Hi, the city's school-meals service is about to tender for automatic stir-fry machines, and I want us to bid. They can't find enough cooks who can work a wok. One helper should be able to load a recipe, press start and do something else while the machine cooks, serves the dish into a tray and rinses its pan for the next one. The contract is about 200 machines a year. They will measure a delivered machine against our data sheet, so only promise what we can show.

A normal batch is 3 kg, but someone will fill it to 6 kg and it has to cope. A recipe uses up to four cut ingredients of up to 1.5 kg each, six sauces or oils and three dry seasonings. They go in at different moments, they all have to land in the pan, and nothing should stick and burn on the bottom. If the power fails or someone hits the emergency stop, nothing may tip or drop. Whatever goes to the sink every day should come off without tools.

These kitchens have no gas. There is 380 V three-phase, and we may connect 8.6 kW. Water is a G1/2 connection at 3 bar, the waste pipe is 40 mm, and they ask for IP24 because the floor gets hosed. The space is 1,050 mm wide and 1,300 mm deep, counting everything that moves out of the machine while it cooks, and the extraction hood hangs at 1,950 mm. The old floors take 250 kg for the empty machine. How you do all this, and who makes what, is up to you.

---

**What 6 kg and a 1,950 mm hood decide**

Four ingredients of 1.5 kg make 6 kg, so the overload is a recipe that someone will really load. Pan, tray and drives have to cope with it. The hood limits anything that lifts, and the depth limits anything that slides. At 200 machines a year, sheet is laser-cut and folded, round pieces are turned or spun, and the body is TIG-welded. Only the ingredient box, at 800 a year, earns a mould.

**An upright wok that tips, not a turning drum**

A leaning drum would mix without a stirrer. But at 45 degrees a 436 mm opening is only 436 × cos 45° = 308 mm deep seen from above. The rear seasoning outlet stands 166 mm beside and 120 mm behind the pan's centre. That is 205 mm out, inside an upright pot of 218 mm radius but outside the drum's mouth.

So the wok stands upright and tips about a left-to-right axis: 120 degrees forward to serve, 120 degrees back to wash. It sweeps a radius of about 275 mm. With the axis at 1,128 mm, the lowest sweep is at 853 mm, 28 mm above the tray's rim. That would crush a hand. An interlocked guard must keep people out of reach of wok, stirrer, arm, rack and tray while any of them moves; it has to be worked out within the space and mass left.

**Heat without gas**

Electric elements would have to fit the curved pot closely and would stay hot after switching off. Induction heats the pot itself. The pot is therefore spun from 2 mm ferritic 430 steel. The generator is rated at 8 kW and the drives' supply at 600 W. That makes 8.6 kW with no room for their losses, so the controller caps the generator at 7 kW. With efficiencies taken as 90% and 85%, the machine draws 7 / 0.9 + 0.6 / 0.85 = 8.5 kW. Warming 3 kg of mostly water by 70 K takes 3 × 4.2 × 70 = 880 kJ, or 126 s at 7 kW before losses. A fan in the jacket cools the coil.

**Tipping the wok**

I take 40 kg for wok, coil and food, with its centre as low as the pot's floor, 143 mm under the axis: 40 × 9.81 × 0.143 = 56 N m. A 30 N m worm gear motor through 18 and 60 teeth gives 100 N m, rated at 95 after losses, at 25 degrees a second. Its brake closes when power goes.

The drive trunnion is 40 mm steel with a 22 mm bore for the coil's leads. At 95 N m the hub's key carries 5,000 N on 17 × 3 mm, which is 98 MPa, and 155 MPa at the 150 N m peak. The 304 hub yields at about 200 MPa. A flanged bearing unit holds the drive side. The other side has a self-aligning bearing, because the two welded towers won't line up exactly.

**A stirrer that gets out of the way**

The stirrer has to leave the wok before it tips. A straight lift must raise its lowest edge from 985 mm to above 1,403 mm. That takes the arm's top from 1,540 to about 1,958 mm, into the hood. An arm hinged at the rear swings up 80 degrees and peaks at 1,756 mm.

If all 15 kg of arm hung at the stirrer's axis, 255 mm out, it would need 15 × 9.81 × 0.255 = 37.5 N m. A self-locking 1,000 N actuator on a 60 mm crank has about 45 mm of lever at its worst, so it gives 45 N m. It also draws the crank onto a stop screw, which sets the paddle's height. With the 60 N m peak and the arm's weight, the screw sees (60 + 37.5) / 0.055 = 1,770 N.

One 10 N m, 80 rpm motor drives the stirrer. A 33 to 66 tooth pair turns the spindle at 40 rpm with about 19 N m. A 66 to 33 pair spins the leaning paddle three times an orbit. A sprung PTFE blade on the same spindle wipes from the pot's wall to past the middle of its floor.

Paddle and scraper go to the sink every day. A screw with a locking patch would hold for only a few removals, and the scraper's hinge and spring have two screws that need a tool. So each comes off whole: with the arm raised, the cook pulls the knob of a sprung plunger and slides the piece off. The scraper's socket also straddles a cross pin, which takes the twist, so its plunger only keeps it from sliding.

**Four boxes, one place to tip**

Four boxes at 160 mm pitch, each with its own tipper, would be simple, but the front box spans 208 to 362 mm from the machine's front and the pot begins at 327 mm. Most of its food would miss. So a sliding rack brings each box to one tipping lever on the wok's centre line.

A full box with its cradle, taken as 2.5 kg at 165 mm, needs 4 N m at its hinge, and about as much at the lever. The lever's motor gives 6 N m. It swings 95 degrees at 150 degrees a second, so the food is thrown in in about 0.6 s. The price is depth: at one end of its travel the rack stands 239 mm behind the machine.

**Sauces, seasonings, tray and wash**

Six peristaltic pumps feed six nozzles from bottles in the cabinet. Three augers feed the dry seasonings, each behind a silicone flap against steam.

The tray hangs on a fork, so it needs no runners on the wet deck. Food, tray and tines, about 8.5 kg at 241 mm from the slide, put 8.5 × 9.81 × 0.241 = 20 N m on a 15 mm profile rail. The tray starts run out and follows the wok's lip home as it pours.

For washing, the wok tips back over a head with six jets. The deck behind the sink falls 1.5 degrees, so the water runs forward to the drain.

**Frame, skins and metals**

Welded 40 × 40 mm tube carries most of the loads. Its wall is 1.5 mm, and 4 mm under the tray's rail. The flanged bearings sit on 12 mm plates, and the wok's left bearing in a housing welded into the tower's skins. The skins are 1.5 mm and the cabinet's sides, back and doors 1 mm, which keeps the mass down. Nearly everything is 304 stainless. The stirrer's gears are 420, because they run in steam, and the dosers are acetal.

**Leads that twist, hoses that don't**

The coil's leads pass through PTFE liners in the trunnion and hang free beyond it, where they twist up to 135 degrees each way. The stirrer's cables go through the hollow lift shaft. All water hoses lie above a sloping roof or in front of a partition, with the generator and switchgear behind.

**Building and servicing**

The body is welded and ground first. Tray slide, tipping lever and dosers go in next. The wok is completed on the bench and hung between the towers, and its trunnions are pushed in from both sides. Lift, arm and rack follow, then pumps, electrics and covers. The console opens by a hatch on the right, the tower by its lid and back.

**Against the brief**

- Space: met without the guard. 926 mm wide, 1,164 mm deep over both ends of the rack's travel, 1,756 mm high as the arm swings.
- Mass under 250 kg: met on paper, again without the guard. A sum of the pieces comes to about 207 kg. The first machine must be weighed before the data sheet names a figure.
- 6 kg batch: met by the tilt drive, which needs 56 of its 95 N m. The tray holds about 7.3 litres, so 6 kg fits only if the cooked food weighs at least 6 / 7.3 = 0.82 kg a litre. That isn't shown: it must be weighed, and the tray enlarged if the food is lighter. The full tray, its slide and stirring 6 kg are to be tested.
- Four ingredients, six liquids, three seasonings, at different moments: missed for 1.5 kg of most cut vegetables, otherwise met, though the rack needs up to 9 s to change boxes. A box holds about 2.3 litres. At about 0.5 kg a litre, 1.5 kg of sliced carrots fill 3 litres, and leaves or broccoli florets more, but a taller box would strike the arm. That all of it lands in the pan is to be tested. Question to the buyer: may such vegetables be spread over several boxes, which leaves fewer for the rest?
- No sticking: to be tested. The blade's PTFE is good for about 260 °C, but the pot's limiter trips only at 300 °C, so a lower one is needed.
- Serving and rinsing: provided, to be tested. The cook still has to rinse the stirrer. Running it all from one start isn't shown: the recipe software isn't in the model yet.
- Nothing tips or drops: the tilt's brake and the self-locking screw and worms hold wok, arm, rack, lever and tray, to be tested under full load. Food that is already sliding out of a box or the wok still falls. That stays open: the buyer must say whether it may, if it lands in wok or tray.
- Off without tools: met. Boxes, tray, jars, paddle and scraper come off by hand.
- 380 V, G1/2 at 3 bar and 40 mm waste: met. 8.6 kW: not shown yet. With the generator capped at 7 kW, the sum leaves only 0.1 kW. The efficiencies are assumed, so the whole machine must be measured at its mains inlet, and the cap set lower if it draws more.
- IP24: to be tested. The jacket's air slots are placed away from the jets, but only a spray test proves them. The fan grilles and floor slots of the electrics bay need it too, and baffles if water gets in. The coil and generator also need a heat run.
- 200 a year: the processes suit it.

**Next**

The model that follows lacks the guard. Each item below holds up its release.

1. Design and test the guard.
2. Ask the buyer about cut vegetables and falling food.
3. Choose a lower limiter for the pot.

design.py (build123d, millimetres) builds the pieces and their assembly, and ends with product, the parts list, where each made piece names the folder of its shop programs. Its other words: bodies: what moves as one, the first standing still; joins: how the copies of a body hold; joints: a tree, each at 0 in the pose drawn; stops: copies that meet at the end of a range; loops: pins that close a linkage; couples: gears, screws, belts and cables; followers: pushed along until they touch; springs: their two ends; cables: drawn only; order: each copy with the way it comes from, and how far; show: about six seconds of the product at work; carries: the load of its use; yearly: how many are made in a year; spec: the ratings, loads, sizes and flows of such a product; drives: what moves each axis; tools: tool points with their payload. Part 1 of 6:

FILE: design.py
"""Automatic stir-fry machine: tilting induction wok, swing-up planetary stirrer, box feeder, dosers and serving tray."""

import math

from build123d import *

# x runs to the right from the left side, y back from the doors, z up. One-off panels are drawn on this datum.

X, Y, Z = Vector(1, 0, 0), Vector(0, 1, 0), Vector(0, 0, 1)


def polar(radius, angle, centre=(0, 0)):
    return centre[0] + radius * math.cos(math.radians(angle)), centre[1] + radius * math.sin(math.radians(angle))


def about(centre, size):
    return centre - size / 2, centre + size / 2


def grid(us, vs):
    return [(u, v) for u in us for v in vs]


# ---- Cabinet and frame
WIDTH, DEPTH = 900, 880
T, THIN, PLATE, BEARING_T = 1.5, 1, 8, 12  # skins, cabinet panels, plates, and the plates that bearing units bolt to
PILOT = 3.3  # for ST4.2 tapping screws
EDGE_BREAK = 0.3  # on the free edges of skins and covers, where a hand meets them; milled or ground, and not drawn
TUBE, TUBE_WALL, BEAM_WALL = 40, 1.5, 4
LEG_D, LEG_H, LEG_PLATE = 63, 148, 5
Z_FRAME, Z_APRON = LEG_H + LEG_PLATE, 650
Y_FRAME, Y_BACK = 41, DEPTH - T
POST_X, POST_Y = (T + TUBE / 2, WIDTH - T - TUBE / 2), (Y_FRAME + TUBE / 2, Y_BACK - TUBE / 2)
RAIL_Z = (Z_FRAME + TUBE / 2, Z_APRON - TUBE / 2)
CROSS_L, SIDE_L = POST_X[1] - POST_X[0] - TUBE, POST_Y[1] - POST_Y[0] - TUBE
RAIL_SCREW_X = [WIDTH / 2 + x for x in (-330, -30, 30, 330)]
LEG_IN_X, LEG_IN_Y = 56, 52  # from the frame's corner
Z_FLOOR = Z_FRAME + TUBE + T
Y_PARTITION = 470  # wet side in front, electrics behind
DOOR_W, DOOR_X, DOOR_T, DOOR_Z, DOOR_SLOPE_Z, DOOR_TOP = 446, 2, 33, 153, (580, 598), 640
GRIP_LIP, GRIP_STEP = (18, 34), (210, 235)
PIVOT_X, PIVOT_Y = 14, 17
HINGE_SCREW_Y = (50, 72)

# ---- Deck
Z_RIM, Z_DECK, FRONT_RIM = 765, 735, 15
SINK_X, SINK_Y, Z_SINK = (130, 490), (90, 395), 605
DRAIN = (310, 240)
Z_SPLASH, SPLASH_X = 1053, (174, 330)
SPRAY_POST, JET_POST, STANDPIPE_H = (576, 80), (376, 742), 100
Y_CREASE, DECK_FALL = SINK_Y[1] + 15, 1.5  # behind this crease the deck falls to the sink, so that the wash water runs off
DECK_BACK, DECK_UP = (Vector(0, *polar(1, DECK_FALL + a)) for a in (0, 90))
deck_rise = lambda y: (y - Y_CREASE) * math.tan(math.radians(DECK_FALL))
LOCK_Z, LOCK_D, POST_RING_T, Z_ELBOW = 75, 31, 4, Z_DECK - 37  # lock groove above the deck, ring and hose elbow under it

# ---- Tower
X_COLUMN, Y_COLUMN, Z_TOWER = 95, 720, 1640
Z_LID = Z_TOWER - T
PLINTH = [(Y_COLUMN, 822), (478, 822), (460, 790), (460, Z_RIM)]
NOSE_R = 45
X_BEAM, Z_BEAM = 302, 1350
X_HEAD, Y_HEAD, Z_HEAD = 125, 425, 1430
X_SHELF, Z_SHELF = 243, 1498
Z_SPINE, SIDE_PLUG = 1500, (822, 829)
LID_SCREWS = [(13, 470), (13, 660), (13, 840), (X_HEAD - 13, 522), (X_HEAD - 13, 618), (160, Y_COLUMN + 13), (270, Y_COLUMN + 13)]
BACK_SCREW_Z, BACK_SCREW_X, SPINE_SCREW_X = (780, 1050, 1320), X_COLUMN - 13, 270

# ---- Console
X_CONSOLE, Z_KNEE, Y_CROWN, Z_CONSOLE = 640, 875, 165, 1385
X_FRAME = X_CONSOLE + T + TUBE / 2
UPRIGHT_Y, Z_UPRIGHT, Z_LOW_RAIL = (160, 660), 1241, 1035
CONSOLE_RAIL_L = UPRIGHT_Y[1] - UPRIGHT_Y[0] - TUBE
SLOPE = Plane(origin=((X_CONSOLE + WIDTH) / 2, 0, Z_KNEE), x_dir=X, z_dir=(0, Z_KNEE - Z_CONSOLE, Y_CROWN))
SCREEN_AT, SCREEN, SCREEN_CUT, SCREEN_DEEP, DISPLAY = 260, (165, 248), (150, 228), 32, (104, 180)
SCREEN_SCREWS = grid((-55, 55), (-85, 85))
STOP_AT = 73
HATCH_Y, HATCH_Z, HATCH_R = (190, 850), (690, 1350), 10
HATCH_SCREWS = grid((HATCH_Y[0] - 12, HATCH_Y[1] + 12), (720, 1020, 1320)) + grid((520,), (HATCH_Z[0] - 12, HATCH_Z[1] + 12))

# ---- Wok, about the middle of its trunnions
WOK = Vector(376, 545, 1128)
CARRIER_T, CARRIER_H, RING_T = 4, 90, 4
POT_R, POT_T, BOWL_Z, POT_FLAT, POT_FLANGE_R, POT_TOP = 218, 2, 62, 75, 246, 94
POT_FLOOR = math.sqrt(POT_R**2 - POT_FLAT**2)  # below the bowl's centre
GASKET_T, GASKET_GAP = 2, 1.6  # the pot's screws clamp on washers, which leave the gasket squeezed by a fifth
Z_GASKET = POT_TOP - POT_T - GASKET_GAP
JACKET_R, BAND_Z, CONE_R, CONE_Z = 252.5, (-103, Z_GASKET - RING_T), (155, 205), -228
POT_SCREWS = [polar(236, a) for a in range(0, 360, 60)]
COLLAR_R, COLLAR_H, COLLAR_GAP = 228, 46, 64
HUB_D, HUB_R, HUB_L, HUB_BORE, IDLER_BORE = 60, 259, 23, 38, 28
COIL_R, COIL_FEET = 230, [polar(90, a) for a in (90, 210, 330)]
PROBE_RISE, PROBE_HEADINGS = -57, (10, -30)  # a second probe and a limiter touch the pot in the middle of the heated ring
WOK_EARTH, WEEP_HOLES = (100, 15), grid((0,), (-130, 130))
VENT_W, INLET_R, OUTLET_R, OUTLET_ARC = 6, 54, 232, 20  # the coil's air enters under the fan and leaves under the jacket's shoulder
AIR_INLETS = [grid(about(0, 2 * round(math.sqrt(INLET_R**2 - v**2))), (v,)) for v in range(-50, 51, 10)]
AIR_OUTLETS = [[polar(OUTLET_R, end) for end in about(a, OUTLET_ARC)] for middle in (0, 180) for a in range(middle - 60, middle + 61, 24)]  # none at front and rear, where the wok pours

# ---- Tilt drive
TILT_M, TILT_TEETH, TILT_FACE, WHEEL_L = 2.5, (18, 60), 20, 28
Y_TILT_MOTOR = WOK.Y - TILT_M * sum(TILT_TEETH) / 2
TILT_TURN = 180 / TILT_TEETH[1]  # half a pitch, so that the teeth mesh
X_TILT_PLATE, X_WHEEL, X_MOTOR_PLATE, MOTOR_PLATE_T = 646, 710, 750, 6
TILT_PLATE_Y = (385, UPRIGHT_Y[1] - TUBE / 2)
SPACERS = grid((400, 625), (WOK.Z - 56, WOK.Z + 56))
TILT_RANGE, POUR, SERVE, WASH, ROCK = (-135, 135), 60, 120, -120, 10  # it serves to the front, and is washed facing the rear wall
VANE_AT, VANE_T, X_VANE, SENSOR_R, SENSOR_GAP = 110, 2, X_WHEEL + WHEEL_L, 54, 1.5
VANE_W, CAM_W, CAM_R, LIMIT_PRESS = 20, 28, (62, 74), 1.2  # the vane's stem passes the sensors, and its head presses the limit switches
RAMP_ARC, RAMP_H, RAMP_ANGLE = 2, 1.5, 30  # a ramp at each end of the head leads the plunger in
CAM_ENDS = about(VANE_AT - 90 - TILT_TURN, CAM_W + 2 * RAMP_ARC)
TILT_SENSORS = [polar(SENSOR_R, VANE_AT + VANE_W / 2 + a, (WOK.Y, WOK.Z)) for a in (0, SERVE, WASH)]  # the stem's forward edge switches each at its angle, to 0.1 degree
TILT_LIMITS = [polar(sum(CAM_R) / 2, VANE_AT + end + way * (CAM_W / 2 - 2), (WOK.Y, WOK.Z)) for end, way in zip(TILT_RANGE, (-1, 1))]
VANE_SCREWS = [polar(32, a) for a in (90, 270)]
TILT_STOP_R = 61  # a screw's head on the wheel meets a post 30 degrees beyond either limit switch
TILT_STOP = polar(TILT_STOP_R, 270 + TILT_TURN, (WOK.Y, WOK.Z))

# ---- Arm lift
LIFT_Y, LIFT_Z, LIFT_RANGE, LIFT_D = 800, 1425, 80, 25
CRANK_R, CRANK_T, X_CRANK, SHOULDER_IN = 60, 20, T + TUBE, 10  # the eye screws' shoulders are let so far into crank and boss
TAIL_W, TAIL_L, ARM_STOP, Y_ARM_STOP = 24, 64, (52, LIFT_Z - 55), Y_BACK - TUBE - BEARING_T  # the crank's tail rests on a screw, which sets the stirrer's height
CRANK_PIN = polar(CRANK_R, 180 + LIFT_RANGE / 2, (LIFT_Y, LIFT_Z))
ACTUATOR_PIN, X_ACTUATOR = (748, 1171), X_CRANK + CRANK_T + 10
CHEEK_X = (X_COLUMN + 1, X_BEAM - T - 2 - BEARING_T)
X_ROOT, ROOT_T, ROOT_SCREW_Y = 326, 20, (-29, 29)
CLAMP_H, CLAMP_W, CLAMP_SLIT, PINCH_AT = 34, 44, 2, 24

# ---- Arm and stirrer
ARM_R, Z_ARM, Z_ARM_TOP, Y_ARM_BREAK, Y_ARM_END, Z_ARM_END = 55, 1392, 1540, 560, 850, 1502
Z_BASE = Z_ARM + PLATE
HOOD_SCREW_Y = (556, 650, 710)
STIR_M, STIR_TEETH, STIR_FACE, STIR_HUB = 1.5, (33, 66), 12, 10  # the paddle spins just three times an orbit, so it parks the same way each time
SPIN_TOOTH = 3  # the inner pinion meshes with this gap, counted from its keyway; the three other keyways point to the rear
Y_STIR_MOTOR = WOK.Y + STIR_M * sum(STIR_TEETH) / 2
Z_SPINDLE_BEARINGS, Z_ORBIT_GEARS, Z_SPIN_GEARS = (1404, 1443), 1464, 1488
HOUSING_SCREWS = [polar(31, a) for a in range(0, 360, 90)]
PARK_R, PARK_AT, FLAG_H, PARK_GAP, ORBIT_AT = 41.5, -45, 6, 1, 90  # parked, a screw's head under the orbit wheel stands right over the sensor
PARK_SENSOR, PARK_HOLE = polar(PARK_R, PARK_AT), polar(PARK_R, ORBIT_AT - PARK_AT)
Z_BEND, LEAN, PADDLE_AT, KNEE_L = 1290, 18, 30, 110
PADDLE_W, PADDLE_REACH, STEM_FROM, PIN_AT = 140, 303, KNEE_L + 3, KNEE_L + 22
Z_BRANCH, BRANCH_LEAN, SCRAPER_AT, BRANCH_D, BRANCH_L = 1372, 33, 120, 16, 182
SOCKET_L, KNEE_SCREW_Z = 18, 10  # the knee unscrews from the spindle
# The scraper hinges in an eye at the branch's end. A spring presses it on the pot with 15 N, and it follows 4 up or down at the floor
EYE_L, EYE_W, EYE_Z, TAB_T, TAB_GAP, SCRAPER_RANGE = (-28, 46), 26, (-11, 9), 5, 1.6, (-3.3, 2)
SPRING_AT, SPRING_SCREW_L, SPRING_WIRE, SPRING_D, SPRING_COILS, SPRING_FREE = 34, 30, 1.6, 12.5, 7, 31
SPRING_L = SPRING_SCREW_L - TAB_GAP - TAB_T
HOLDER_T, HOLDER_R, HOLDER_ARC, Z_HOLDER = 5, (166, 194), (-82, -20), EYE_Z[1] + 2.1
BLADE_T, BLADE_R, BLADE_ARC, BLADE_BEVEL = 6, (168, POT_R - 0.2), (-92, -22), 4  # it wipes from the wall to past the floor's centre
SLEEVE_D, BLADE_GROWTH = 8, 2  # the screws clamp a strip on sleeves, steel on steel; the hot blade slides so far in its outer slots
BLADE_SCREW_R, BLADE_SCREW_AT = 180, (-77, -52, -27)
BLADE_SCREWS = [polar(BLADE_SCREW_R, a) for a in BLADE_SCREW_AT]

# ---- Box feeder
WINDOW_Y, Z_WINDOW = (WOK.Y - 58, WOK.Y + 58), 1280
RACK_X, RACK_Y, Z_RACK, RACK_T = (X_CONSOLE, 925), (175, 850), 1398, 3
BOX_PITCH = 160
BOX_Y = [285 + k * BOX_PITCH for k in range(4)]
LUG_Y = [BOX_Y[0] + (k - 0.5) * BOX_PITCH for k in range(5)]
BOX_TOP, BOX_FOOT, BOX_H, BOX_OUT = (184, 154), (168, 138), 92, 165
BOX_WALL, BOX_GATE = 1.2, (0, -24)  # the gate's scar lies over a window of the cradle
X_HINGE, HINGE_H, CRADLE_T, TIP = 657, 8, 1.2, 130
Z_HINGE = Z_RACK + RACK_T + HINGE_H
X_TIPPER, Z_TIPPER, LEVER_R, LEVER_AT, LEVER_T, LEVER_SWING = 668, 1350, 110, 11, 6, 95
Y_LEVER = WOK.Y - 12
ROLLER_D, KEEPER_X, KEEPER_Y, KEEPER_PLAY = 12, (38, 84), (-2, 16, 28.5), 0.6  # from 27 degrees on the roller runs under a keeper, with 4 of room each side, so the cradle can't fall ahead of it
RETURN_WIRE, RETURN_D, RETURN_TURNS = 2, 12, 24  # the cradle's torsion spring
RIB_X, RIB_Z, RIB_H, PIP_X = (142, 200), 10, 3, 126  # from the hinge
RIB_OUT = 2  # the ribs stand so far through the cradle's tabs
LEVER_SLOT_X, LEVER_SLOT_Y = (688, 794), (-16, 18)
SLIDE_M, SLIDE_TEETH, GEAR_RACK_T, GEAR_RACK_W = 1.5, 24, 6, 14.5  # width to the pitch line
RACK_PINION, RACK_GAPS, TRAY_GAPS = (832, 535), 110, 67
X_RACK_RAIL, RACK_RAIL_L, RACK_CARRIAGE_Y = 880, 655, (480, 585)
RACK_RAIL_SCREW_Y = [250, 325, 400, 475, 575, 650, 725, 800]  # under the cradles' windows; the rail's other holes are left out
FEEDER_RACK_SCREWS = grid((805,), [y - 25 for y in BOX_Y])  # 5 mm holes let the gear rack be set to its pinion
RACK_SENSOR = (850, 480)
PADS, STOP_PAD = grid((678,), (200, 455, 635, 845)), (654, 515)  # the rack's bent ends ride up on the pads
STATIONS = [WOK.Y - y for y in BOX_Y]  # where the rack stands to tip each box
RACK_STOP, RACK_STOP_Y = 16, (STOP_PAD[1] - STATIONS[0] - 20, STOP_PAD[1] - STATIONS[-1] + 20)  # they meet their pad 2 beyond the last stations
TIPPER_SENSOR = (X_TIPPER, 585)
HUB_FLAT = about(TIPPER_SENSOR[1] - WINDOW_Y[0] - 3.5, 16), 7  # the sensor sees an edge of this flat at each end of the stroke

# ---- Tray
TRAY_X, TRAY_Y, TRAY_Z, TRAY_TRAVEL = (238, 603), (386, 689), (757, 825), 250  # it stops a finger's width short of the spray sleeve
FORK_T, FORK_X, Z_FORK = 3, (262, 614), 777
Z_TRAY_RAIL, TRAY_RAIL_Y, TRAY_RAIL_H, Y_CARRIAGE, TONGUE_T, TONGUE_W = 762, (210, 610), 28, 540, 6, 90
Z_TONGUE = Z_TRAY_RAIL + TRAY_RAIL_H  # the sill of its slot lies 23 above the deck's rim
ANGLE, ANGLE_T, X_ANGLE = 30, 5, X_CONSOLE - 4  # an angle reaches under the drip strip and up behind it
STRIP_Y, STRIP_Z, STRIP_OUT = (200, Y_COLUMN), (768, 800, 806, 820), 14
STRIP_STUDS = grid((230, 465, 700), (813,))
TRAY_RAIL_SCREW_Y = [230 + 60 * k for k in range(7)]
TRAY_PINION, Z_TRAY_MOTOR = (727, 400), Z_TRAY_RAIL + 10.5
TRAY_SENSORS = grid((700,), (366, 438))
TRAY_RACK_SCREWS = grid((701,), (Y_CARRIAGE - 30, Y_CARRIAGE + 30))

# ---- Seasoning
JAR_X, JAR_Y, JAR_D, JAR_H = 167, (475, 570, 665), 60, 232
Z_AUGER, X_OUTLET, BLOCK_X, BLOCK_W = 1460, 210, (133, 198), 50
X_DOSER, SEAT_D, SEAT_L, FLAP_T, CAP_L, POCKET_D, POCKET_L, OUTLET_D = BLOCK_X[0] - 4, 35, 16, 1, 24, 32, 21, 18
END_SCREWS = [polar(22, a) for a in (45, 225)]  # about the auger, in both ends of the block
AUGER_D, AUGER_CORE, AUGER_L, AUGER_HUB, AUGER_LEAD, AUGER_GROOVE, AUGER_SCREW_Z = 20, 11, 63, 20, 9, 6, 5
BLOCK_SCREW_X, X_SHELF_SCREW, DOSER_WAY = (158, 188), 208, (26, 1490)
NOZZLES = [((268, 290)[k % 2], 1528 + 13 * k) for k in range(6)]
NOZZLE_REACH, NOZZLE_DROP, NOZZLE_BEND = (36, 50, 64), (108, 134, 160), 15
SPOUT_AT, SPOUT_D, SPOUT_R, SPOUT_BEND, SPOUT_ROLL = (231, 1468), 19, 38, 90, -45
PUMPS = grid([440 + 75 * k for k in range(6)], (520,))
BOTTLES = [(550 + 125 * (k // 2), 320 - 130 * (k % 2)) for k in range(6)]

# ---- Water and electrics
INLET, WASH_PUMP, VALVES = (140, 115), (140, 300), (350, 420)
GENERATOR, GENERATOR_SCREWS, SUPPLY, SUPPLY_SCREWS = (250, 690), grid((-140, 140), (-100, 100)), (200, 440), grid((-75, 75), (-25, 25))
GENERATOR_SIZE, DUCT_GAP, DUCT_LAP = (380, 250, 150), 1.5, 10
FOOT_SCREWS = grid((-35, 35), (0,))
MAINS_GLAND, EARTH_STUDS = (780, 760), grid((840,), (690, 620))  # for the supply, and for the wok
TOOTHED_T = 0.7  # the lock washer under each earth lug
DIN_X, Z_DIN, SWITCHGEAR_X = (545, 725), 350, {"heat": 690, "motors": 635, "relay": 585, "control": 560, "breaker": 468, "fuses": 414}
X_PANEL, PANEL, PANEL_RAIL_L, PANEL_DEEP = 450, (109, 45), 112, 50  # breaker and protector look through the partition, behind the doors
PANEL_SCREWS = grid(about(X_PANEL, 146), about(Z_DIN, 30))
ROOF_Y, ROOF_Z = (446, Y_BACK - TUBE), (611, 629)
RESET_AT = (110, 800)
GUTTER_X, GUTTER_W, Z_GUTTER, GUTTER_FALL = (520, 815), 106, 478, 2
FANS, FAN_W, FAN_T, FAN_SCREWS = grid((170, 330), (300,)), 120, 25, grid((-52.5, 52.5), (-52.5, 52.5))
BOARD, BOARD_AT, BOARD_T = (170, 125), (285, WOK.Z), 1.6
BOARD_HOLES = grid((-80, 0, 80), (-57.5, 57.5))
X_BOARD_PLATE, BOARD_PLATE_T, STANDOFF_H = X_FRAME + TUBE / 2, 3, 10
X_BOARD = X_BOARD_PLATE + BOARD_PLATE_T + STANDOFF_H
PORTS = {  # the controller's connectors
    "arm": (72, 3),
    **{name: (u, -46) for name, u in dict(supply=-63, wash=-44, pumps=-22, valves=3, dosers=24, lift=41, tray=55, safety=69).items()},
    **{name: (u, 46) for name, u in dict(screen=-66, generator=-49, stir=-32, tilt=-14, vane=9, slides=35, rack=55, tipper=68).items()},
}

# Worm gear motors: gearbox length, width, height and end; motor; shaft diameter and length; tapped holes
SMALL_MOTOR = dict(screw=4, holes=grid((-35, 13), (-15, 15)))
STIR_MOTOR = dict(box=(72, 70, 56, 36), can=(54, 108), shaft=(12, 54), screw=5, holes=grid((-27, 27), (-27, 27)))
TILT_MOTOR = dict(box=(100, 84, 66, 45), can=(62, 175), shaft=(18, 47), screw=6, holes=grid((-26, 26), (-26, 26)))
TIPPER_MOTOR = dict(box=(76, 58, 46, 24), can=(45, 85), shaft=(10, 22), screw=5, holes=grid((-40, 14), (-21, 21)))
# Oval flange bearing units: length, width, bolt spacing, flange, height
UCFL205, UCFL208 = dict(bore=25, size=(130, 68, 99, 14, 35.8)), dict(bore=40, size=(175, 100, 144, 15, 51.2))
KEYWAYS = {12: (4, 1.8, 2.5), 18: (6, 2.8, 3.5), 25: (8, 3.3, 4), 30: (8, 3.3, 4), 38: (10, 3.3, 5)}  # DIN 6885: width, depth in hub and in shaft

# ---- Turned pieces: (diameter, length) from z = 0 up, outside and inside; a bore of 0 is solid
DOOR_PIN = [(6, LEG_PLATE), (14, DOOR_Z - LEG_H - 0.1), (8, 11)], []
TOP_PIN = [(6, T), (14, Z_APRON - DOOR_TOP - 0.8), (8, 8)], []
WOK_HUB = [(HUB_D, HUB_L)], [(HUB_BORE, HUB_L)]
TRUNNION_L = X_VANE + 6 - WOK.X - HUB_R + HUB_L
DRIVE_TRUNNION = [(37.95, HUB_L), (39.98, X_WHEEL - WOK.X - HUB_R), (37.95, WHEEL_L), (36, 1.85), (37.95, 4.15)], [(22, TRUNNION_L)]
LEAD_LINER = [(36, 2), (22.08, 65)], [(19, 67)]
TILT_STOP_POST = [(9.9, BEARING_T - 1), (20, X_WHEEL - 2 - X_TILT_PLATE - BEARING_T)], []
IDLER_HUB = [(HUB_D, 26)], [(IDLER_BORE, 12), (12, 14)]
IDLER_TRUNNION = [(30.01, 19.8), (39.98, WOK.X - HUB_R - 80), (27.97, 11)], [(13, WOK.X - HUB_R - 49.2)]
IDLER_HOUSING = [(72, X_COLUMN)], [(64, 8), (62, 49.85), (65, 2.15), (62, 20), (52, 15)]
IDLER_CAP = [(63.9, 2.5), (60.7, 2.7), (63.9, 2.8)], [(0, 2), (56, 6)]
SEAL_RING = [(75, 3), (62, 8)], [(46, 4), (52, 7)]
TILT_WHEEL = [(TILT_M * (TILT_TEETH[1] + 2), TILT_FACE), (76, WHEEL_L - TILT_FACE)], [(HUB_BORE, WHEEL_L)]
TILT_PINION = [(TILT_M * (TILT_TEETH[0] + 2), TILT_FACE + 2), (36, 12)], [(18, TILT_FACE + 14)]
ROOT_END = X_ROOT + ROOT_T - X_CRANK
LIFT_SHAFT_L = ROOT_END + 5
LIFT_SHAFT = [(LIFT_D - 0.04, ROOT_END), (23.9, 1.3), (LIFT_D - 0.04, 3.7)], [(13, LIFT_SHAFT_L)]
ACTUATOR_BOSS = [(34, 3), (22, CRANK_T - 3)], [(6, CRANK_T - SHOULDER_IN), (8, SHOULDER_IN)]
PIVOT_COLLAR = [(90, WOK.X - ARM_R - X_BEAM - 1)], [(LIFT_D + 0.2, WOK.X - ARM_R - X_BEAM - 1)]
SPINDLE_HOUSING = [(54, PLATE), (70, 52)], [(46.98, 21), (42, 30), (46.98, 9)]
SPINDLE = [(29.97, SOCKET_L), (35, Z_SPINDLE_BEARINGS[0] - Z_BEND - SOCKET_L), (29.98, Z_ORBIT_GEARS + STIR_FACE - Z_SPINDLE_BEARINGS[0]), (28.6, 1.6), (29.98, 7.9)], [(21, 40), (16, Z_SPIN_GEARS - 42.5 - Z_BEND)]
BEARING_SPACER = [(35, 30)], [(30.2, 30)]
KNEE_SEAT = 9  # takes a bush's flange and a lip seal
KNEE = [(35, KNEE_L + 6)], [(24, 46), (16, KNEE_L - 40 - KNEE_SEAT), (22, KNEE_SEAT)]
SCRAPER_PIN = [(9.95, HOLDER_T), (11.96, 24.2)], [(0, HOLDER_T + 10.2), (6, 14)]
KNEE_SOCKET = [(35, SOCKET_L)], [(30, SOCKET_L)]
INNER_SHAFT = [(9.98, 14), (11.96, Z_SPIN_GEARS + STIR_FACE + STIR_HUB - Z_BEND - 26)], []
PADDLE_SHAFT = [(9.98, 14), (11.96, KNEE_L + 14)], []
PADDLE_STEM = [(24, 50), (14, 100)], [(12, 40), (0, 110)]
SCRAPER_SOCKET = [(20, 7), (28, 41)], [(BRANCH_D + 0.2, 48)]
SOCKET_PLUNGER_Z, SOCKET_PIN_Z = 22, 45  # from the scraper's eye
STIR_PINION = [(STIR_M * (STIR_TEETH[0] + 2), STIR_FACE), (28, STIR_HUB)], [(12, STIR_FACE + STIR_HUB)]
SPIN_WHEEL = [(STIR_M * (STIR_TEETH[1] + 2), STIR_FACE), (28, STIR_HUB)], [(12, STIR_FACE + STIR_HUB)]
ORBIT_WHEEL = [(STIR_M * (STIR_TEETH[1] + 2), STIR_FACE), (46, STIR_HUB), (35, 2)], [(30, STIR_FACE + STIR_HUB + 2)]  # the last step bears on the bearing's inner ring
SLIDE_PINION = [(SLIDE_M * (SLIDE_TEETH + 2), 6), (18, 6)], [(8, 12)]
TIPPER_HUB = [(25, 111)], [(10, 19), (0, 77), (6, 15)]
ROLLER = [(ROLLER_D, 11.6)], [(6.1, 11.6)]
DOSER_FLANGE = [(54, BLOCK_X[0] - X_DOSER), (SEAT_D - 0.05, 4)], [(16, 2.5), (29, 5.5)]
PAD = [(20, Z_RACK - Z_CONSOLE - 0.1)], [(PILOT, 10.5), (0, Z_RACK - Z_CONSOLE - 10.6)]
STANDPIPE = [(10, 13), (9.4, 1.5), (10, 7.5), (22, 6), (34.95, LOCK_Z - 1.9), (LOCK_D, 3.8), (34.95, STANDPIPE_H - LOCK_Z - 11.9), (31, 3.4), (34.95, 6.6)], [(6.5, 32), (22, STANDPIPE_H - 4)]
SPRAY_SLEEVE = [(48, 80)], [(35, 44), (30, 28), (0, 8)]
JET_HEAD = [(80, 52)], [(35, 34), (30, 12), (0, 6)]
Z_SLEEVE, Z_JET_HEAD = (Z_DECK + STANDPIPE_H - sizes[1][0][1] for sizes in (SPRAY_SLEEVE, JET_HEAD))
THUMB_Z, JET_SCREW_Z = Z_DECK + LOCK_Z - Z_SLEEVE, Z_DECK + LOCK_Z - Z_JET_HEAD
# Height, heading, rise and bore of each jet; 5 litres a minute leave the sleeve at 17 and the head at 12 m/s
SPRAY_JETS, HEAD_JETS = [(58, 30, 28, 2.5)], [(40, turn, rise, 1.2) for turn, rise in ((0, 38), (0, 72), (-30, 52), (30, 52), (-65, 62), (65, 62))]
SPOT_D, SPOT_DEEP = 6, 2  # a spot face square to the sleeve's jet, on which its drill starts


# ======================================================================== sketches and features
def side(x):
    return Plane(origin=(x, 0, 0), x_dir=Y, z_dir=X)


def front(y):
    return Plane(origin=(0, y, 0), x_dir=X, z_dir=-Y)


def plan(z):
    return Plane.XY.offset(z)


def at(point, z_dir=Z, x_dir=None):
    """The place of a copy: its origin, and where its own z and x point."""
    z_dir = Vector(z_dir)
    return Plane(origin=Vector(point), x_dir=x_dir if x_dir is not None else (Y if abs(z_dir.X) > 0.9 else X), z_dir=z_dir).location


def facing(plane, edges):
    face = Face(Wire(edges))
    return plane * (face if face.normal_at().Z > 0 else -face)


def outline(plane, points):
    """A sketch through corners (u, v), or (u, v, radius)."""
    corners, spans, edges = [Vector(*p[:2]) for p in points], [], []
    for k, (p, c) in enumerate(zip(points, corners)):
        if len(p) < 3 or not p[2]:
            spans.append((c, None, c))
            continue
        a, b = (corners[k - 1] - c).normalized(), (corners[(k + 1) % len(points)] - c).normalized()
        half = math.acos(a.dot(b)) / 2
        spans.append((c + a * (p[2] / math.tan(half)), c + (a + b).normalized() * (p[2] / math.sin(half) - p[2]), c + b * (p[2] / math.tan(half))))
    for (start, middle, end), following in zip(spans, spans[1:] + spans[:1]):
        if middle is not None:
            edges.append(Edge.make_three_point_arc(start, middle, end))
        if (following[0] - end).length > 1e-6:
            edges.append(Edge.make_line(end, following[0]))
    return facing(plane, edges)


def rect(us, vs, r=0):
    return [(us[0], vs[0], r), (us[1], vs[0], r), (us[1], vs[1], r), (us[0], vs[1], r)]


def circles(plane, points, d):
    return [plane * Face(Wire([Edge.make_circle(d / 2, Plane(origin=(*p, 0)))])) for p in points]


def slot(plane, ends, width):
    """Round-ended, between these two centres."""
    a, b = (Vector(*p) for p in ends)
    along = (b - a).normalized() * width / 2
    across = Z.cross(along)
    return outline(plane, [(c.X, c.Y, width / 2) for c in (a - along - across, b + along - across, b + along + across, a - along + across)])


def sector(plane, radii, angles, centre=(0, 0)):
    """A piece of a ring."""
    arcs = [[polar(r, a, centre) for a in (angles[0], sum(angles) / 2, angles[1])] for r in radii]
    return facing(plane, [Edge.make_three_point_arc(*arcs[1]), Edge.make_line(arcs[1][2], arcs[0][2]), Edge.make_three_point_arc(*arcs[0][::-1]), Edge.make_line(arcs[0][0], arcs[1][0])])


def fold(points, t):
    """The section of a bent sheet that lies to the left of these points. Inside radii are one thickness, or a point's third number."""
    corners = [Vector(*p[:2]) for p in points]
    ways = [(b - a).normalized() for a, b in zip(corners, corners[1:])]
    near, far = [], []
    for p, c, a, b in zip(points, corners, ways[:1] + ways, ways + ways[-1:]):
        turn, r = a.cross(b).Z, p[2] if len(p) > 2 else t
        inner = c + Z.cross(a + b) * (t / (1 + a.dot(b)))
        near.append((c.X, c.Y, (r + t * (turn > 0)) * (abs(turn) > 1e-9)))
        far.append((inner.X, inner.Y, (r + t * (turn < 0)) * (abs(turn) > 1e-9)))
    return near + far[::-1]


def cut(sketch, reach):
    """Cuts a sketch so far to both sides of its plane."""
    extrude(sketch, amount=reach, both=True, mode=Mode.SUBTRACT)


def block(xs, ys, zs, r=0, mode=Mode.ADD):
    extrude(outline(plan(zs[0]), rect(xs, ys, r)), amount=zs[1] - zs[0], mode=mode)


def boss(place, d, length, mode=Mode.ADD):
    with Locations(place):
        Cylinder(d / 2, length, align=(Align.CENTER, Align.CENTER, Align.MIN), mode=mode)


def bore(place, d, length):
    boss(place, d, length, Mode.SUBTRACT)


def flange(plane, points, width, t=T):
    """Bends a flange out of a longer edge, with a relief at each end."""
    extrude(outline(plane.offset(-t), [p[:2] for p in fold(points, t)]), amount=width + 2 * t, mode=Mode.SUBTRACT)
    extrude(outline(plane, fold(points, t)), amount=width)


def channel(xs, ys, zs, t, rim=0):
    """Floor, front and back of a pan; rim turns their edges out."""
    (y0, y1), (z0, z1) = ys, zs
    walls = [(y0, z1 - t * bool(rim)), (y0, z0), (y1, z0), (y1, z1 - t * bool(rim))]
    extrude(outline(side(xs[0]), fold([(y0 - rim, z1 - t), *walls, (y1 + rim, z1 - t)] if rim else walls, t)), amount=xs[1] - xs[0])


def end_plate(ys, zs, t):
    """Covers the whole end of a channel, and is welded watertight all round."""
    extrude(outline(side(0), [(ys[0], zs[0], 2 * t), (ys[1], zs[0], 2 * t), (ys[1], zs[1]), (ys[0], zs[1])]), amount=t)


def contour(steps, inside=False, edge=0.5):
    """(radius, z) along the outside or the bore of a turned piece, with lead-in chamfers; grooves and steps in the bore keep sharp edges."""
    way, points, z = -1 if inside else 1, [], 0
    groove = lambda k: 0 < k < len(steps) - 1 and steps[k][1] < 4 and all(steps[j][0] > steps[k][0] for j in (k - 1, k + 1))
    for k, (d, length) in enumerate(steps):
        sharp = [not d or (0 <= j < len(steps) and (inside or groove(j) or d - steps[j][0] < 3 * edge)) for j in (k - 1, k + 1)]
        points += [(d / 2, z)] if sharp[0] else [(d / 2 - way * edge, z), (d / 2, z + edge)]
        z += length
        points += [(d / 2, z)] if sharp[1] else [(d / 2, z - edge), (d / 2 - way * edge, z)]
    return points


def turned(sizes):
    """The half section of a turned piece."""
    outside, inside = sizes
    hollow = contour(inside or [(0, sum(length for _, length in outside))], inside=True)
    hollow = [p for k, p in enumerate(hollow) if p[0] or 0 in (hollow[max(k - 1, 0)][0], hollow[min(k + 1, len(hollow) - 1)][0])]
    return outline(Plane.XZ, contour(outside) + hollow[::-1])


def toothed(module, teeth):
    """The outline of a 20 degree involute gear with a tooth on +x, and a tenth of a module of backlash in the pair."""
    pitch, root, tip = module * teeth / 2, module * (teeth / 2 - 1.25), module * (teeth / 2 + 1)
    base = pitch * math.cos(math.radians(20))
    involute = lambda r: math.tan(math.acos(base / max(r, base))) - math.acos(base / max(r, base))
    half = lambda r: math.degrees((math.pi / 2 - 0.05) * module / (2 * pitch) + involute(pitch) - involute(r))
    low, edges = max(base, root), []
    for angle in [360 * k / teeth for k in range(teeth)]:
        up, down = ([polar(r, angle + way * half(r)) for r in (root, low, (2 * low + tip) / 3, tip)] for way in (-1, 1))
        edges += [Edge.make_three_point_arc(*up[1:]), Edge.make_line(up[3], down[3]), Edge.make_three_point_arc(*down[:0:-1])]
        edges += [Edge.make_line(*up[:2]), Edge.make_line(down[1], down[0])] if low > root else []
        edges.append(Edge.make_line(down[0], polar(root, angle + 360 / teeth - half(root))))
    return facing(Plane.XY, edges)


def keyway(d, length):
    """A hub's keyway, on +x."""
    block((0, d / 2 + KEYWAYS[d][1]), about(0, KEYWAYS[d][0]), (0, length), mode=Mode.SUBTRACT)


def keyseat(d, z0, z1):
    """A shaft's round-ended keyseat, on +x."""
    width, _, depth = KEYWAYS[d]
    extrude(outline(side(d / 2 - depth), rect(about(0, width), (z0, z1), width / 2)), amount=2 * depth, mode=Mode.SUBTRACT)


def motor_holes(plane, place, motor, shaft_hole):
    """Screw and shaft holes for a worm gear motor at that place."""
    local = lambda u, v: tuple(plane.to_local_coords((place * Pos(u, v)).position))[:2]
    cut(circles(plane, [local(*p) for p in motor["holes"]], CLEAR[motor["screw"]]) + circles(plane, [local(0, 0)], shaft_hole), 9)


CLEAR = {3: 3.4, 4: 4.5, 5: 5.5, 6: 6.6, 8: 9}
TILT_MOTOR_AT = at((X_MOTOR_PLATE + MOTOR_PLATE_T, Y_TILT_MOTOR, WOK.Z), -X, Z)
STIR_MOTOR_AT = at((WOK.X, Y_STIR_MOTOR, Z_BASE + STIR_MOTOR["box"][2]), Z, -Y)
TIPPER_MOTOR_AT = at((X_TIPPER, WINDOW_Y[0] - 2, Z_TIPPER), Y, -X)
RACK_MOTOR_AT = at((*RACK_PINION, Z_CONSOLE - T - 3), Z, -Y)
TRAY_MOTOR_AT = at((*TRAY_PINION, Z_TRAY_MOTOR), Z, -X)
RACK_CARRIAGE_SCREWS = [(X_RACK_RAIL + u, y + v) for y in RACK_CARRIAGE_Y for u, v in grid((-10, 10), (-10, 10))]
TRAY_CARRIAGE_SCREWS = grid(about(X_FRAME, 26), about(Y_CARRIAGE, 26))
DOSER_MOTOR_SCREWS = [polar(11, a) for a in range(45, 360, 90)]
rail_screws = lambda length: about(0, length - 30)


def around(centres, points):
    return [(c[0] + u, c[1] + v) for c in centres for u, v in points]


# ======================================================================== frame
def tube(length, holes=(), d=PILOT, wall=TUBE_WALL):
    """Square tube along z, with holes in its +x wall."""
    with BuildPart() as p:
        with BuildSketch():
            RectangleRounded(TUBE, TUBE, 2 * wall)
            RectangleRounded(TUBE - 2 * wall, TUBE - 2 * wall, wall, mode=Mode.SUBTRACT)
        extrude(amount=length)
        if holes:
            cut(circles(side(TUBE / 2), grid((0,), holes), d), 5)
    return p.part


def make_frame_post():
    return tube(Z_APRON - Z_FRAME)


def make_tower_post():
    return tube(Z_SPINE + TUBE - Z_FRAME, [z - Z_FRAME for z in (*BACK_SCREW_Z, Z_SPINE + TUBE / 2)])


def make_cross_rail():
    return tube(CROSS_L, [x - T - TUBE for x in RAIL_SCREW_X])


def make_side_rail():
    return tube(SIDE_L)


def make_upright():
    return tube(Z_UPRIGHT - Z_APRON)


def make_spine():
    return tube(X_BEAM - 2 * T - TUBE, [SPINE_SCREW_X - T - TUBE])


def make_console_rail():
    return tube(CONSOLE_RAIL_L)


def make_tray_beam():
    return tube(CONSOLE_RAIL_L, [y - UPRIGHT_Y[0] - TUBE / 2 for y in TRAY_RAIL_SCREW_Y], 4, BEAM_WALL)


def make_leg_plate():
    """About the leg's stud; the door's hinge plate screws under its -x edge."""
    with BuildPart() as p:
        extrude(outline(plan(0), rect((-LEG_IN_X, 36), about(0, 2 * LEG_IN_Y), 4)), amount=LEG_PLATE)
        cut(circles(plan(0), [(0, 0)], 17.5), 9)
        cut(circles(plan(0), grid((PIVOT_X - T - LEG_IN_X,), {way * (y - Y_FRAME - LEG_IN_Y) for y in HINGE_SCREW_Y for way in (-1, 1)}), 5), 9)
    return p.part


# ======================================================================== cabinet
DIN_SCREWS = [(sum(DIN_X) / 2 + u, Z_DIN) for u in rail_screws(DIN_X[1] - DIN_X[0])]


def make_cabinet_floor():
    notch_x, notch_y = (T + TUBE + 0.5, WIDTH - T - TUBE - 0.5), (Y_FRAME + TUBE + 0.5, Y_BACK - TUBE - 0.5)
    top = plan(Z_FLOOR)
    with BuildPart() as p:
        block((T, WIDTH - T), notch_y, (Z_FLOOR - T, Z_FLOOR))
        block(notch_x, (Y_FRAME, Y_BACK), (Z_FLOOR - T, Z_FLOOR))
        cut(circles(top, [INLET], 21.5) + circles(top, [DRAIN], 48) + circles(top, [MAINS_GLAND], 32.5) + circles(top, EARTH_STUDS, CLEAR[6]), 2)
        cut(circles(top, around([GENERATOR], GENERATOR_SCREWS) + around([WASH_PUMP, VALVES], FOOT_SCREWS), CLEAR[5]), 2)
        cut([outline(top, rect(about(x, 6), (600, 800), 3)) for x in range(500, 720, 20)], 2)  # air inlet
    return p.part


def make_partition():
    """With the bay roof, it keeps the wet side from the electrics; pumps, breaker and protector pass through it."""
    y, top, wall = Y_PARTITION + T, Z_APRON - TUBE, front(Y_PARTITION)
    with BuildPart() as p:
        extrude(outline(side(T), fold([(y - 20, Z_FLOOR), (y, Z_FLOOR), (y, top), (y - 20, top)], T)), amount=WIDTH - 2 * T)
        cut(circles(wall, PUMPS, 38) + circles(wall, around(PUMPS, grid((-29, 29), (0,))) + DIN_SCREWS, PILOT), 2)
        cut([outline(wall, rect(about(X_PANEL, PANEL[0]), about(Z_DIN, PANEL[1]), 0.5)), *circles(wall, around([SUPPLY], SUPPLY_SCREWS) + PANEL_SCREWS, CLEAR[4])], 2)
    return p.part


def make_gutter():
    """Falls to the right, and leads what drips from the console past the switchgear."""
    y = Y_PARTITION + T
    with BuildPart() as p:
        section = [(y, 20), (y, 0), (y + GUTTER_W, 0), (y + GUTTER_W, 12)]
        extrude(outline(side(0), fold(section, THIN)), amount=GUTTER_X[1] - GUTTER_X[0])
    return p.part


def make_bay_roof():
    """Lies under all hoses and their joints, sealed to the frame on three sides, and drains forward over the partition."""
    (y0, y1), (low, high) = ROOF_Y, ROOF_Z
    with BuildPart() as p:
        extrude(outline(side(T + TUBE), fold([(y0, low - 8), (y0, low), (y1, high), (y1, high + 15)], THIN)), amount=X_FRAME - T - 1.5 * TUBE)
    return p.part


def make_air_duct():
    """Roofs the way from the heat sink's left end to the fans, so that they draw their air through its fins; generator and fans slide in from behind."""
    (x0, x1), (y0, y1) = (about(centre, size) for centre, size in zip(GENERATOR, GENERATOR_SIZE))
    z = Z_FLOOR + GENERATOR_SIZE[2] + DUCT_GAP
    with BuildPart() as p:
        extrude(outline(side(T), fold([(y0 - DUCT_GAP, Z_FLOOR), (y0 - DUCT_GAP, z), (Y_BACK - TUBE, z)], T)), amount=x0 + DUCT_LAP - T)
        extrude(outline(front(Y_BACK), fold([(T + TUBE, z), (x1 + DUCT_GAP, z), (x1 + DUCT_GAP, Z_FLOOR)], T)), amount=Y_BACK - y1 + DUCT_LAP)
        cut([outline(plan(z), rect(about(x, FAN_W + 2 * DUCT_GAP), about(Y_BACK, 2 * (FAN_T + DUCT_GAP)), 2)) for x, _ in FANS], 2)
    return p.part


def make_breaker_bracket():
    """Holds a short rail behind the partition's window."""
    y, (x0, x1) = Y_PARTITION + T, about(X_PANEL, PANEL_RAIL_L + 10)
    with BuildPart() as p:
        extrude(outline(plan(Z_DIN - 25), fold([(x0 - 20, y), (x0, y), (x0, y + PANEL_DEEP), (x1, y + PANEL_DEEP), (x1, y), (x1 + 20, y)], T)), amount=50)
        cut(circles(front(y), PANEL_SCREWS, PILOT) + circles(front(y + PANEL_DEEP), [(X_PANEL + u, Z_DIN) for u in rail_screws(PANEL_RAIL_L)], PILOT), 2)
    return p.part


def make_cabinet_side():
    x, z = T - THIN, about((LEG_H + Z_APRON) / 2, Z_APRON - LEG_H - 2)
    with BuildPart() as p:
        block((x, T), (Y_FRAME + THIN, DEPTH), z)
        extrude(outline(plan(z[0] + 5), fold([(x, Y_FRAME + 5), (x, Y_FRAME - THIN), (20, Y_FRAME - THIN)], THIN)), amount=z[1] - z[0] - 10)
    return p.part


def make_cabinet_back():
    """With two fan grilles."""
    wall = front(Y_BACK + THIN)
    with BuildPart() as p:
        extrude(outline(wall, rect((2, WIDTH - 2), (Z_FRAME, Z_APRON - 1), 2)), amount=THIN)
        cut(circles(wall, grid(RAIL_SCREW_X, RAIL_Z) + around(FANS, FAN_SCREWS), CLEAR[4]), 2)
        cut([outline(wall, rect(about(x, 2 * round(math.sqrt(57**2 - v**2))), about(z + v, 7), 3.5)) for x, z in FANS for v in range(-50, 51, 10)], 2)
    return p.part


def make_door():
    """The same pan serves left and right; its top slopes back into the finger recess."""
    low, high = DOOR_SLOPE_Z
    with BuildPart() as p:
        section = [(DOOR_T - THIN, DOOR_TOP - T), (DOOR_T - THIN, high), (0, low), (0, DOOR_Z), (DOOR_T, DOOR_Z)]
        extrude(outline(side(2 * THIN), fold(section, THIN)), amount=DOOR_W - 4 * THIN)
        extrude(outline(plan(DOOR_Z + 2 * THIN), fold([(0, DOOR_T), (0, 0), (DOOR_W, 0), (DOOR_W, DOOR_T)], THIN)), amount=low - DOOR_Z - 4 * THIN)
        for x in (0, DOOR_W - THIN):
            extrude(outline(side(x), [(3, low - 3), (DOOR_T, low - 3), (DOOR_T, high - 1), (3, low - 1)]), amount=THIN)
        cut(circles(plan(DOOR_Z), grid((PIVOT_X - DOOR_X, DOOR_W + DOOR_X - PIVOT_X), (PIVOT_Y,)), 8.2), 2)
    return p.part


def make_left_grip():
    with BuildPart() as p:
        section = [(DOOR_T + THIN, DOOR_TOP), (0, DOOR_TOP), (0, DOOR_TOP - GRIP_LIP[0])]
        extrude(outline(side(0), fold(section, T)), amount=DOOR_W)
        lip = [(GRIP_STEP[0], DOOR_TOP - GRIP_LIP[0]), (GRIP_STEP[1], DOOR_TOP - GRIP_LIP[1], 6), (DOOR_W, DOOR_TOP - GRIP_LIP[1], 6), (DOOR_W, DOOR_TOP - GRIP_LIP[0])]
        extrude(outline(front(T), lip), amount=T)
        cut(circles(plan(DOOR_TOP), [(PIVOT_X - DOOR_X, PIVOT_Y)], 8.2), 2)
    return p.part


def make_right_grip():
    with BuildPart() as p:
        add(mirror(make_left_grip(), side(DOOR_W / 2), mode=Mode.PRIVATE))
    return p.part


def make_strike():
    with BuildPart() as p:
        extrude(outline(plan(0), rect(about(0, 36), about(0, 20), 2)), amount=2 * THIN)
    return p.part


def make_door_pin():
    with BuildPart() as p:
        revolve(turned(DOOR_PIN), Axis.Z)
    return p.part


def make_top_pin():
    with BuildPart() as p:
        revolve(turned(TOP_PIN), Axis.Z)
    return p.part


def make_hinge_plate():
    with BuildPart() as p:
        extrude(outline(plan(0), rect((-10, 10), (PIVOT_Y - 10, HINGE_SCREW_Y[1] + 10), 8)), amount=LEG_PLATE)
        cut(circles(plan(0), [(0, PIVOT_Y)], 6.2) + circles(plan(0), grid((0,), HINGE_SCREW_Y), CLEAR[5]), 9)
    return p.part


# ======================================================================== deck
POST_FEET = [at((*SPRAY_POST, Z_DECK)), at((*JET_POST, Z_DECK + deck_rise(JET_POST[1])), DECK_UP)]  # each standpipe stands square on the deck


def make_deck():
    with BuildPart() as p:
        section = [(T, Z_RIM - T), (FRONT_RIM, Z_RIM - T), (FRONT_RIM, Z_DECK - T), (Y_CREASE, Z_DECK - T), (Y_BACK, Z_DECK - T + deck_rise(Y_BACK))]
        extrude(outline(side(X_COLUMN), fold(section, T)), amount=X_CONSOLE - X_COLUMN)
        cut([outline(plan(Z_DECK), rect(SINK_X, SINK_Y, 2)), *[hole for foot in POST_FEET for hole in circles(Plane(foot), [(0, 0)], 22.2)]], 2)
    return p.part


SINK_OUTSIDE = (SINK_Y[0] - T, SINK_Y[1] + T), (Z_SINK - T, Z_DECK - T)


def make_sink():
    with BuildPart() as p:
        channel(SINK_X, *SINK_OUTSIDE, T)
        cut(circles(plan(Z_SINK), [DRAIN], 50), 2)
    return p.part


def make_sink_end():
    with BuildPart() as p:
        end_plate(*SINK_OUTSIDE, T)
    return p.part

def make_front():
    """Apron, sloping panel and top of the console, in one."""
    top = plan(Z_CONSOLE)
    with BuildPart() as p:
        extrude(outline(side(T), fold([(0, Z_RIM), (0, Z_APRON), (32, Z_APRON)], T)), amount=WIDTH - 2 * T)
        extrude(outline(side(X_CONSOLE + T), fold([(DEPTH, Z_CONSOLE), (Y_CROWN, Z_CONSOLE), (0, Z_KNEE), (0, Z_RIM)], T)), amount=WIDTH - X_CONSOLE - 2 * T)
        cut([outline(SLOPE, rect(about(0, SCREEN_CUT[0]), about(SCREEN_AT, SCREEN_CUT[1]), 1)), *circles(SLOPE, [(0, STOP_AT)], 22.3)], 2)
        cut(circles(plan(Z_APRON), grid((PIVOT_X, WIDTH - PIVOT_X), (PIVOT_Y,)), 6.2), 2)
        cut(outline(top, rect((LEVER_SLOT_X[0] - 6, LEVER_SLOT_X[1]), [WOK.Y + v for v in LEVER_SLOT_Y], 3)), 2)
        cut(circles(top, [*PADS, STOP_PAD], CLEAR[4]) + circles(top, RACK_CARRIAGE_SCREWS, CLEAR[3]) + circles(top, [RACK_SENSOR], 13), 2)
        motor_holes(top, RACK_MOTOR_AT, SMALL_MOTOR, 14)
    return p.part


def make_splash_guard():
    with BuildPart() as p:
        extrude(outline(plan(Z_DECK), fold([(X_COLUMN, Y_COLUMN), (SPLASH_X[0], Y_COLUMN), (SPLASH_X[1], Y_BACK - 1)], T)), amount=Z_SPLASH - T - Z_DECK)
        split(bisect_by=Plane(POST_FEET[1]))
    return p.part


REAR_CAP = [(X_COLUMN, Y_COLUMN - 1), (SPLASH_X[0] + 1, Y_COLUMN - 1, 3), (SPLASH_X[1] - 13, DEPTH - 16), (X_COLUMN, DEPTH - 16)]


def make_rear_wall():
    """Its top flange caps the splash guard."""
    with BuildPart() as p:
        block((X_COLUMN, X_CONSOLE), (Y_BACK, DEPTH), (Z_APRON, Z_SPLASH - 2 * T))
        extrude(outline(side(X_COLUMN), fold([(DEPTH, Z_SPLASH - 9), (DEPTH, Z_SPLASH), (DEPTH - 16, Z_SPLASH)], T)), amount=X_CONSOLE - X_COLUMN)
        extrude(outline(plan(Z_SPLASH - T), REAR_CAP), amount=T)
    return p.part


def make_post_ring():
    """Spreads a knock on the standpipe over the deck."""
    with BuildPart() as p:
        with BuildSketch():
            Circle(45)
            Circle(11.1, mode=Mode.SUBTRACT)
        extrude(amount=POST_RING_T)
    return p.part


def make_standpipe():
    """Its grooves, from below: for the push-in elbow's collet, for the lock screw's point against the water's thrust, and for the O-ring."""
    with BuildPart() as p:
        revolve(turned(STANDPIPE), Axis.Z)
    return p.part


def jet_axis(height, heading, rise):
    return at((0, 0, height), Vector(*polar(math.cos(math.radians(rise)), 90 + heading), math.sin(math.radians(rise))), Vector(*polar(1, heading)))


def jets(rows, length):
    for *aim, d in rows:
        bore(jet_axis(*aim), d, length)


def spray_mouth(height, heading, rise):
    """Where a jet's axis leaves the spray sleeve."""
    return jet_axis(height, heading, rise) * Pos(0, 0, SPRAY_SLEEVE[0][0][0] / 2 / math.cos(math.radians(rise)))


def make_spray_sleeve():
    """Turned by hand to aim its jet into the tipped wok, and set by a thumb screw."""
    with BuildPart() as p:
        revolve(turned(SPRAY_SLEEVE), Axis.Z)
        bore(at((0, 0, THUMB_Z), X), 5, 30)
        jets(SPRAY_JETS, 30)
        for *aim, _ in SPRAY_JETS:
            bore(spray_mouth(*aim) * Pos(0, 0, -SPOT_DEEP), SPOT_D, 2 * SPOT_DEEP)
    return p.part


def make_jet_head():
    """Sprays up into the wok, which is tipped back and rocks; the water runs off behind the tray."""
    with BuildPart() as p:
        revolve(turned(JET_HEAD), Axis.Z)
        bore(at((0, 0, JET_SCREW_Z), X), 5, 45)
        jets(HEAD_JETS, 50)
    return p.part


# ======================================================================== tower
TRUNNION_ARM = [(Y_COLUMN, WOK.Z + NOSE_R), (WOK.Y - NOSE_R, WOK.Z + NOSE_R, NOSE_R), (WOK.Y - NOSE_R, WOK.Z - NOSE_R, NOSE_R), (Y_COLUMN, WOK.Z - NOSE_R)]
PLINTH_EDGE = [PLINTH[0], (*PLINTH[1], 2 * T), (*PLINTH[2], 2 * T), (*PLINTH[3], T)]


def make_left_skin():
    with BuildPart() as p:
        edge = [(0, Z_APRON), (DEPTH, Z_APRON), (DEPTH, Z_LID), (Y_HEAD, Z_LID), (Y_HEAD, Z_HEAD, 2 * T), (Y_COLUMN, Z_HEAD), *TRUNNION_ARM, *PLINTH_EDGE, (0, Z_RIM)]
        extrude(outline(side(0), edge), amount=T)
        flange(front(700), [(0, Z_APRON + 3 * T), (0, Z_APRON), (30, Z_APRON)], 600)
        flange(front(860), [(24, Z_LID), (0, Z_LID), (0, Z_LID - 3 * T)], 420)
        cut(circles(side(0), [(WOK.Y, WOK.Z)], 72.2) + circles(side(0), [SIDE_PLUG], 16), 2)
        cut(circles(plan(Z_LID), LID_SCREWS[:3], PILOT), 2)
    return p.part


def make_inner_skin():
    low, top, back = Z_DECK - T, Z_BEAM + T, Y_BACK - 2 * T
    with BuildPart() as p:
        extrude(outline(side(X_COLUMN - T), [(T, low), (back, low), (back, top), (Y_COLUMN, top), *TRUNNION_ARM, *PLINTH_EDGE, (T, Z_RIM)]), amount=T)
        extrude(outline(plan(low), fold([(X_COLUMN, back - 5), (X_COLUMN, Y_BACK), (X_COLUMN - 24, Y_BACK)], T)), amount=top - low)
        cut(circles(side(X_COLUMN), [(WOK.Y, WOK.Z)], 72.2) + circles(side(X_COLUMN), [ACTUATOR_PIN], 16), 2)
        cut(circles(front(Y_BACK), grid((BACK_SCREW_X,), BACK_SCREW_Z), PILOT), 2)
    return p.part


def make_plinth():
    with BuildPart() as p:
        extrude(outline(side(T), fold([*PLINTH, (T, Z_RIM)], T)), amount=X_COLUMN - 2 * T)
    return p.part


def make_arm_wrap():
    with BuildPart() as p:
        extrude(outline(side(T), fold([(*q[:2], NOSE_R - T) for q in TRUNNION_ARM], T)), amount=X_COLUMN - 2 * T)
    return p.part


def make_beam():
    """Front of the column, and the beam that carries the stirrer arm."""
    wall, x1, low, high = front(Y_COLUMN + T), X_BEAM - 2 * T, Z_BEAM + 2 * T, Z_LID - 2 * T
    with BuildPart() as p:
        edge = [(T, PLINTH[0][1] - T), (X_COLUMN - T, PLINTH[0][1] - T), (X_COLUMN - T, low), (x1, low), (x1, high), (X_HEAD, high), (X_HEAD, Z_LID), (25, Z_LID), (25, Z_LID - T), (3, Z_LID - T), (T, high)]
        extrude(outline(wall, edge), amount=T)
        extrude(outline(side(X_COLUMN), fold([(Y_COLUMN, low + 5), (Y_COLUMN, Z_BEAM), (Y_BACK, Z_BEAM)], T)), amount=x1 - X_COLUMN)
        extrude(outline(side(X_HEAD + T), fold([(Y_COLUMN + 24, Z_LID), (Y_COLUMN, Z_LID), (Y_COLUMN, high - 5)], T)), amount=x1 - X_HEAD - T)
        extrude(outline(plan(low), fold([(x1 - 5, Y_COLUMN), (X_BEAM, Y_COLUMN), (X_BEAM, DEPTH)], T)), amount=high - low)
        block((X_BEAM - T, X_BEAM), (Y_COLUMN + 2 * T, DEPTH), (Z_BEAM, Z_LID))
        cut(circles(wall, NOZZLES, 10.5) + circles(wall, [SPOUT_AT], 14) + circles(wall, [DOSER_WAY], 20), 2)
        cut(circles(side(X_BEAM), [(LIFT_Y, LIFT_Z)], LIFT_D + 2), 2)
        cut(circles(plan(Z_LID), LID_SCREWS[5:], PILOT), 2)
    return p.part
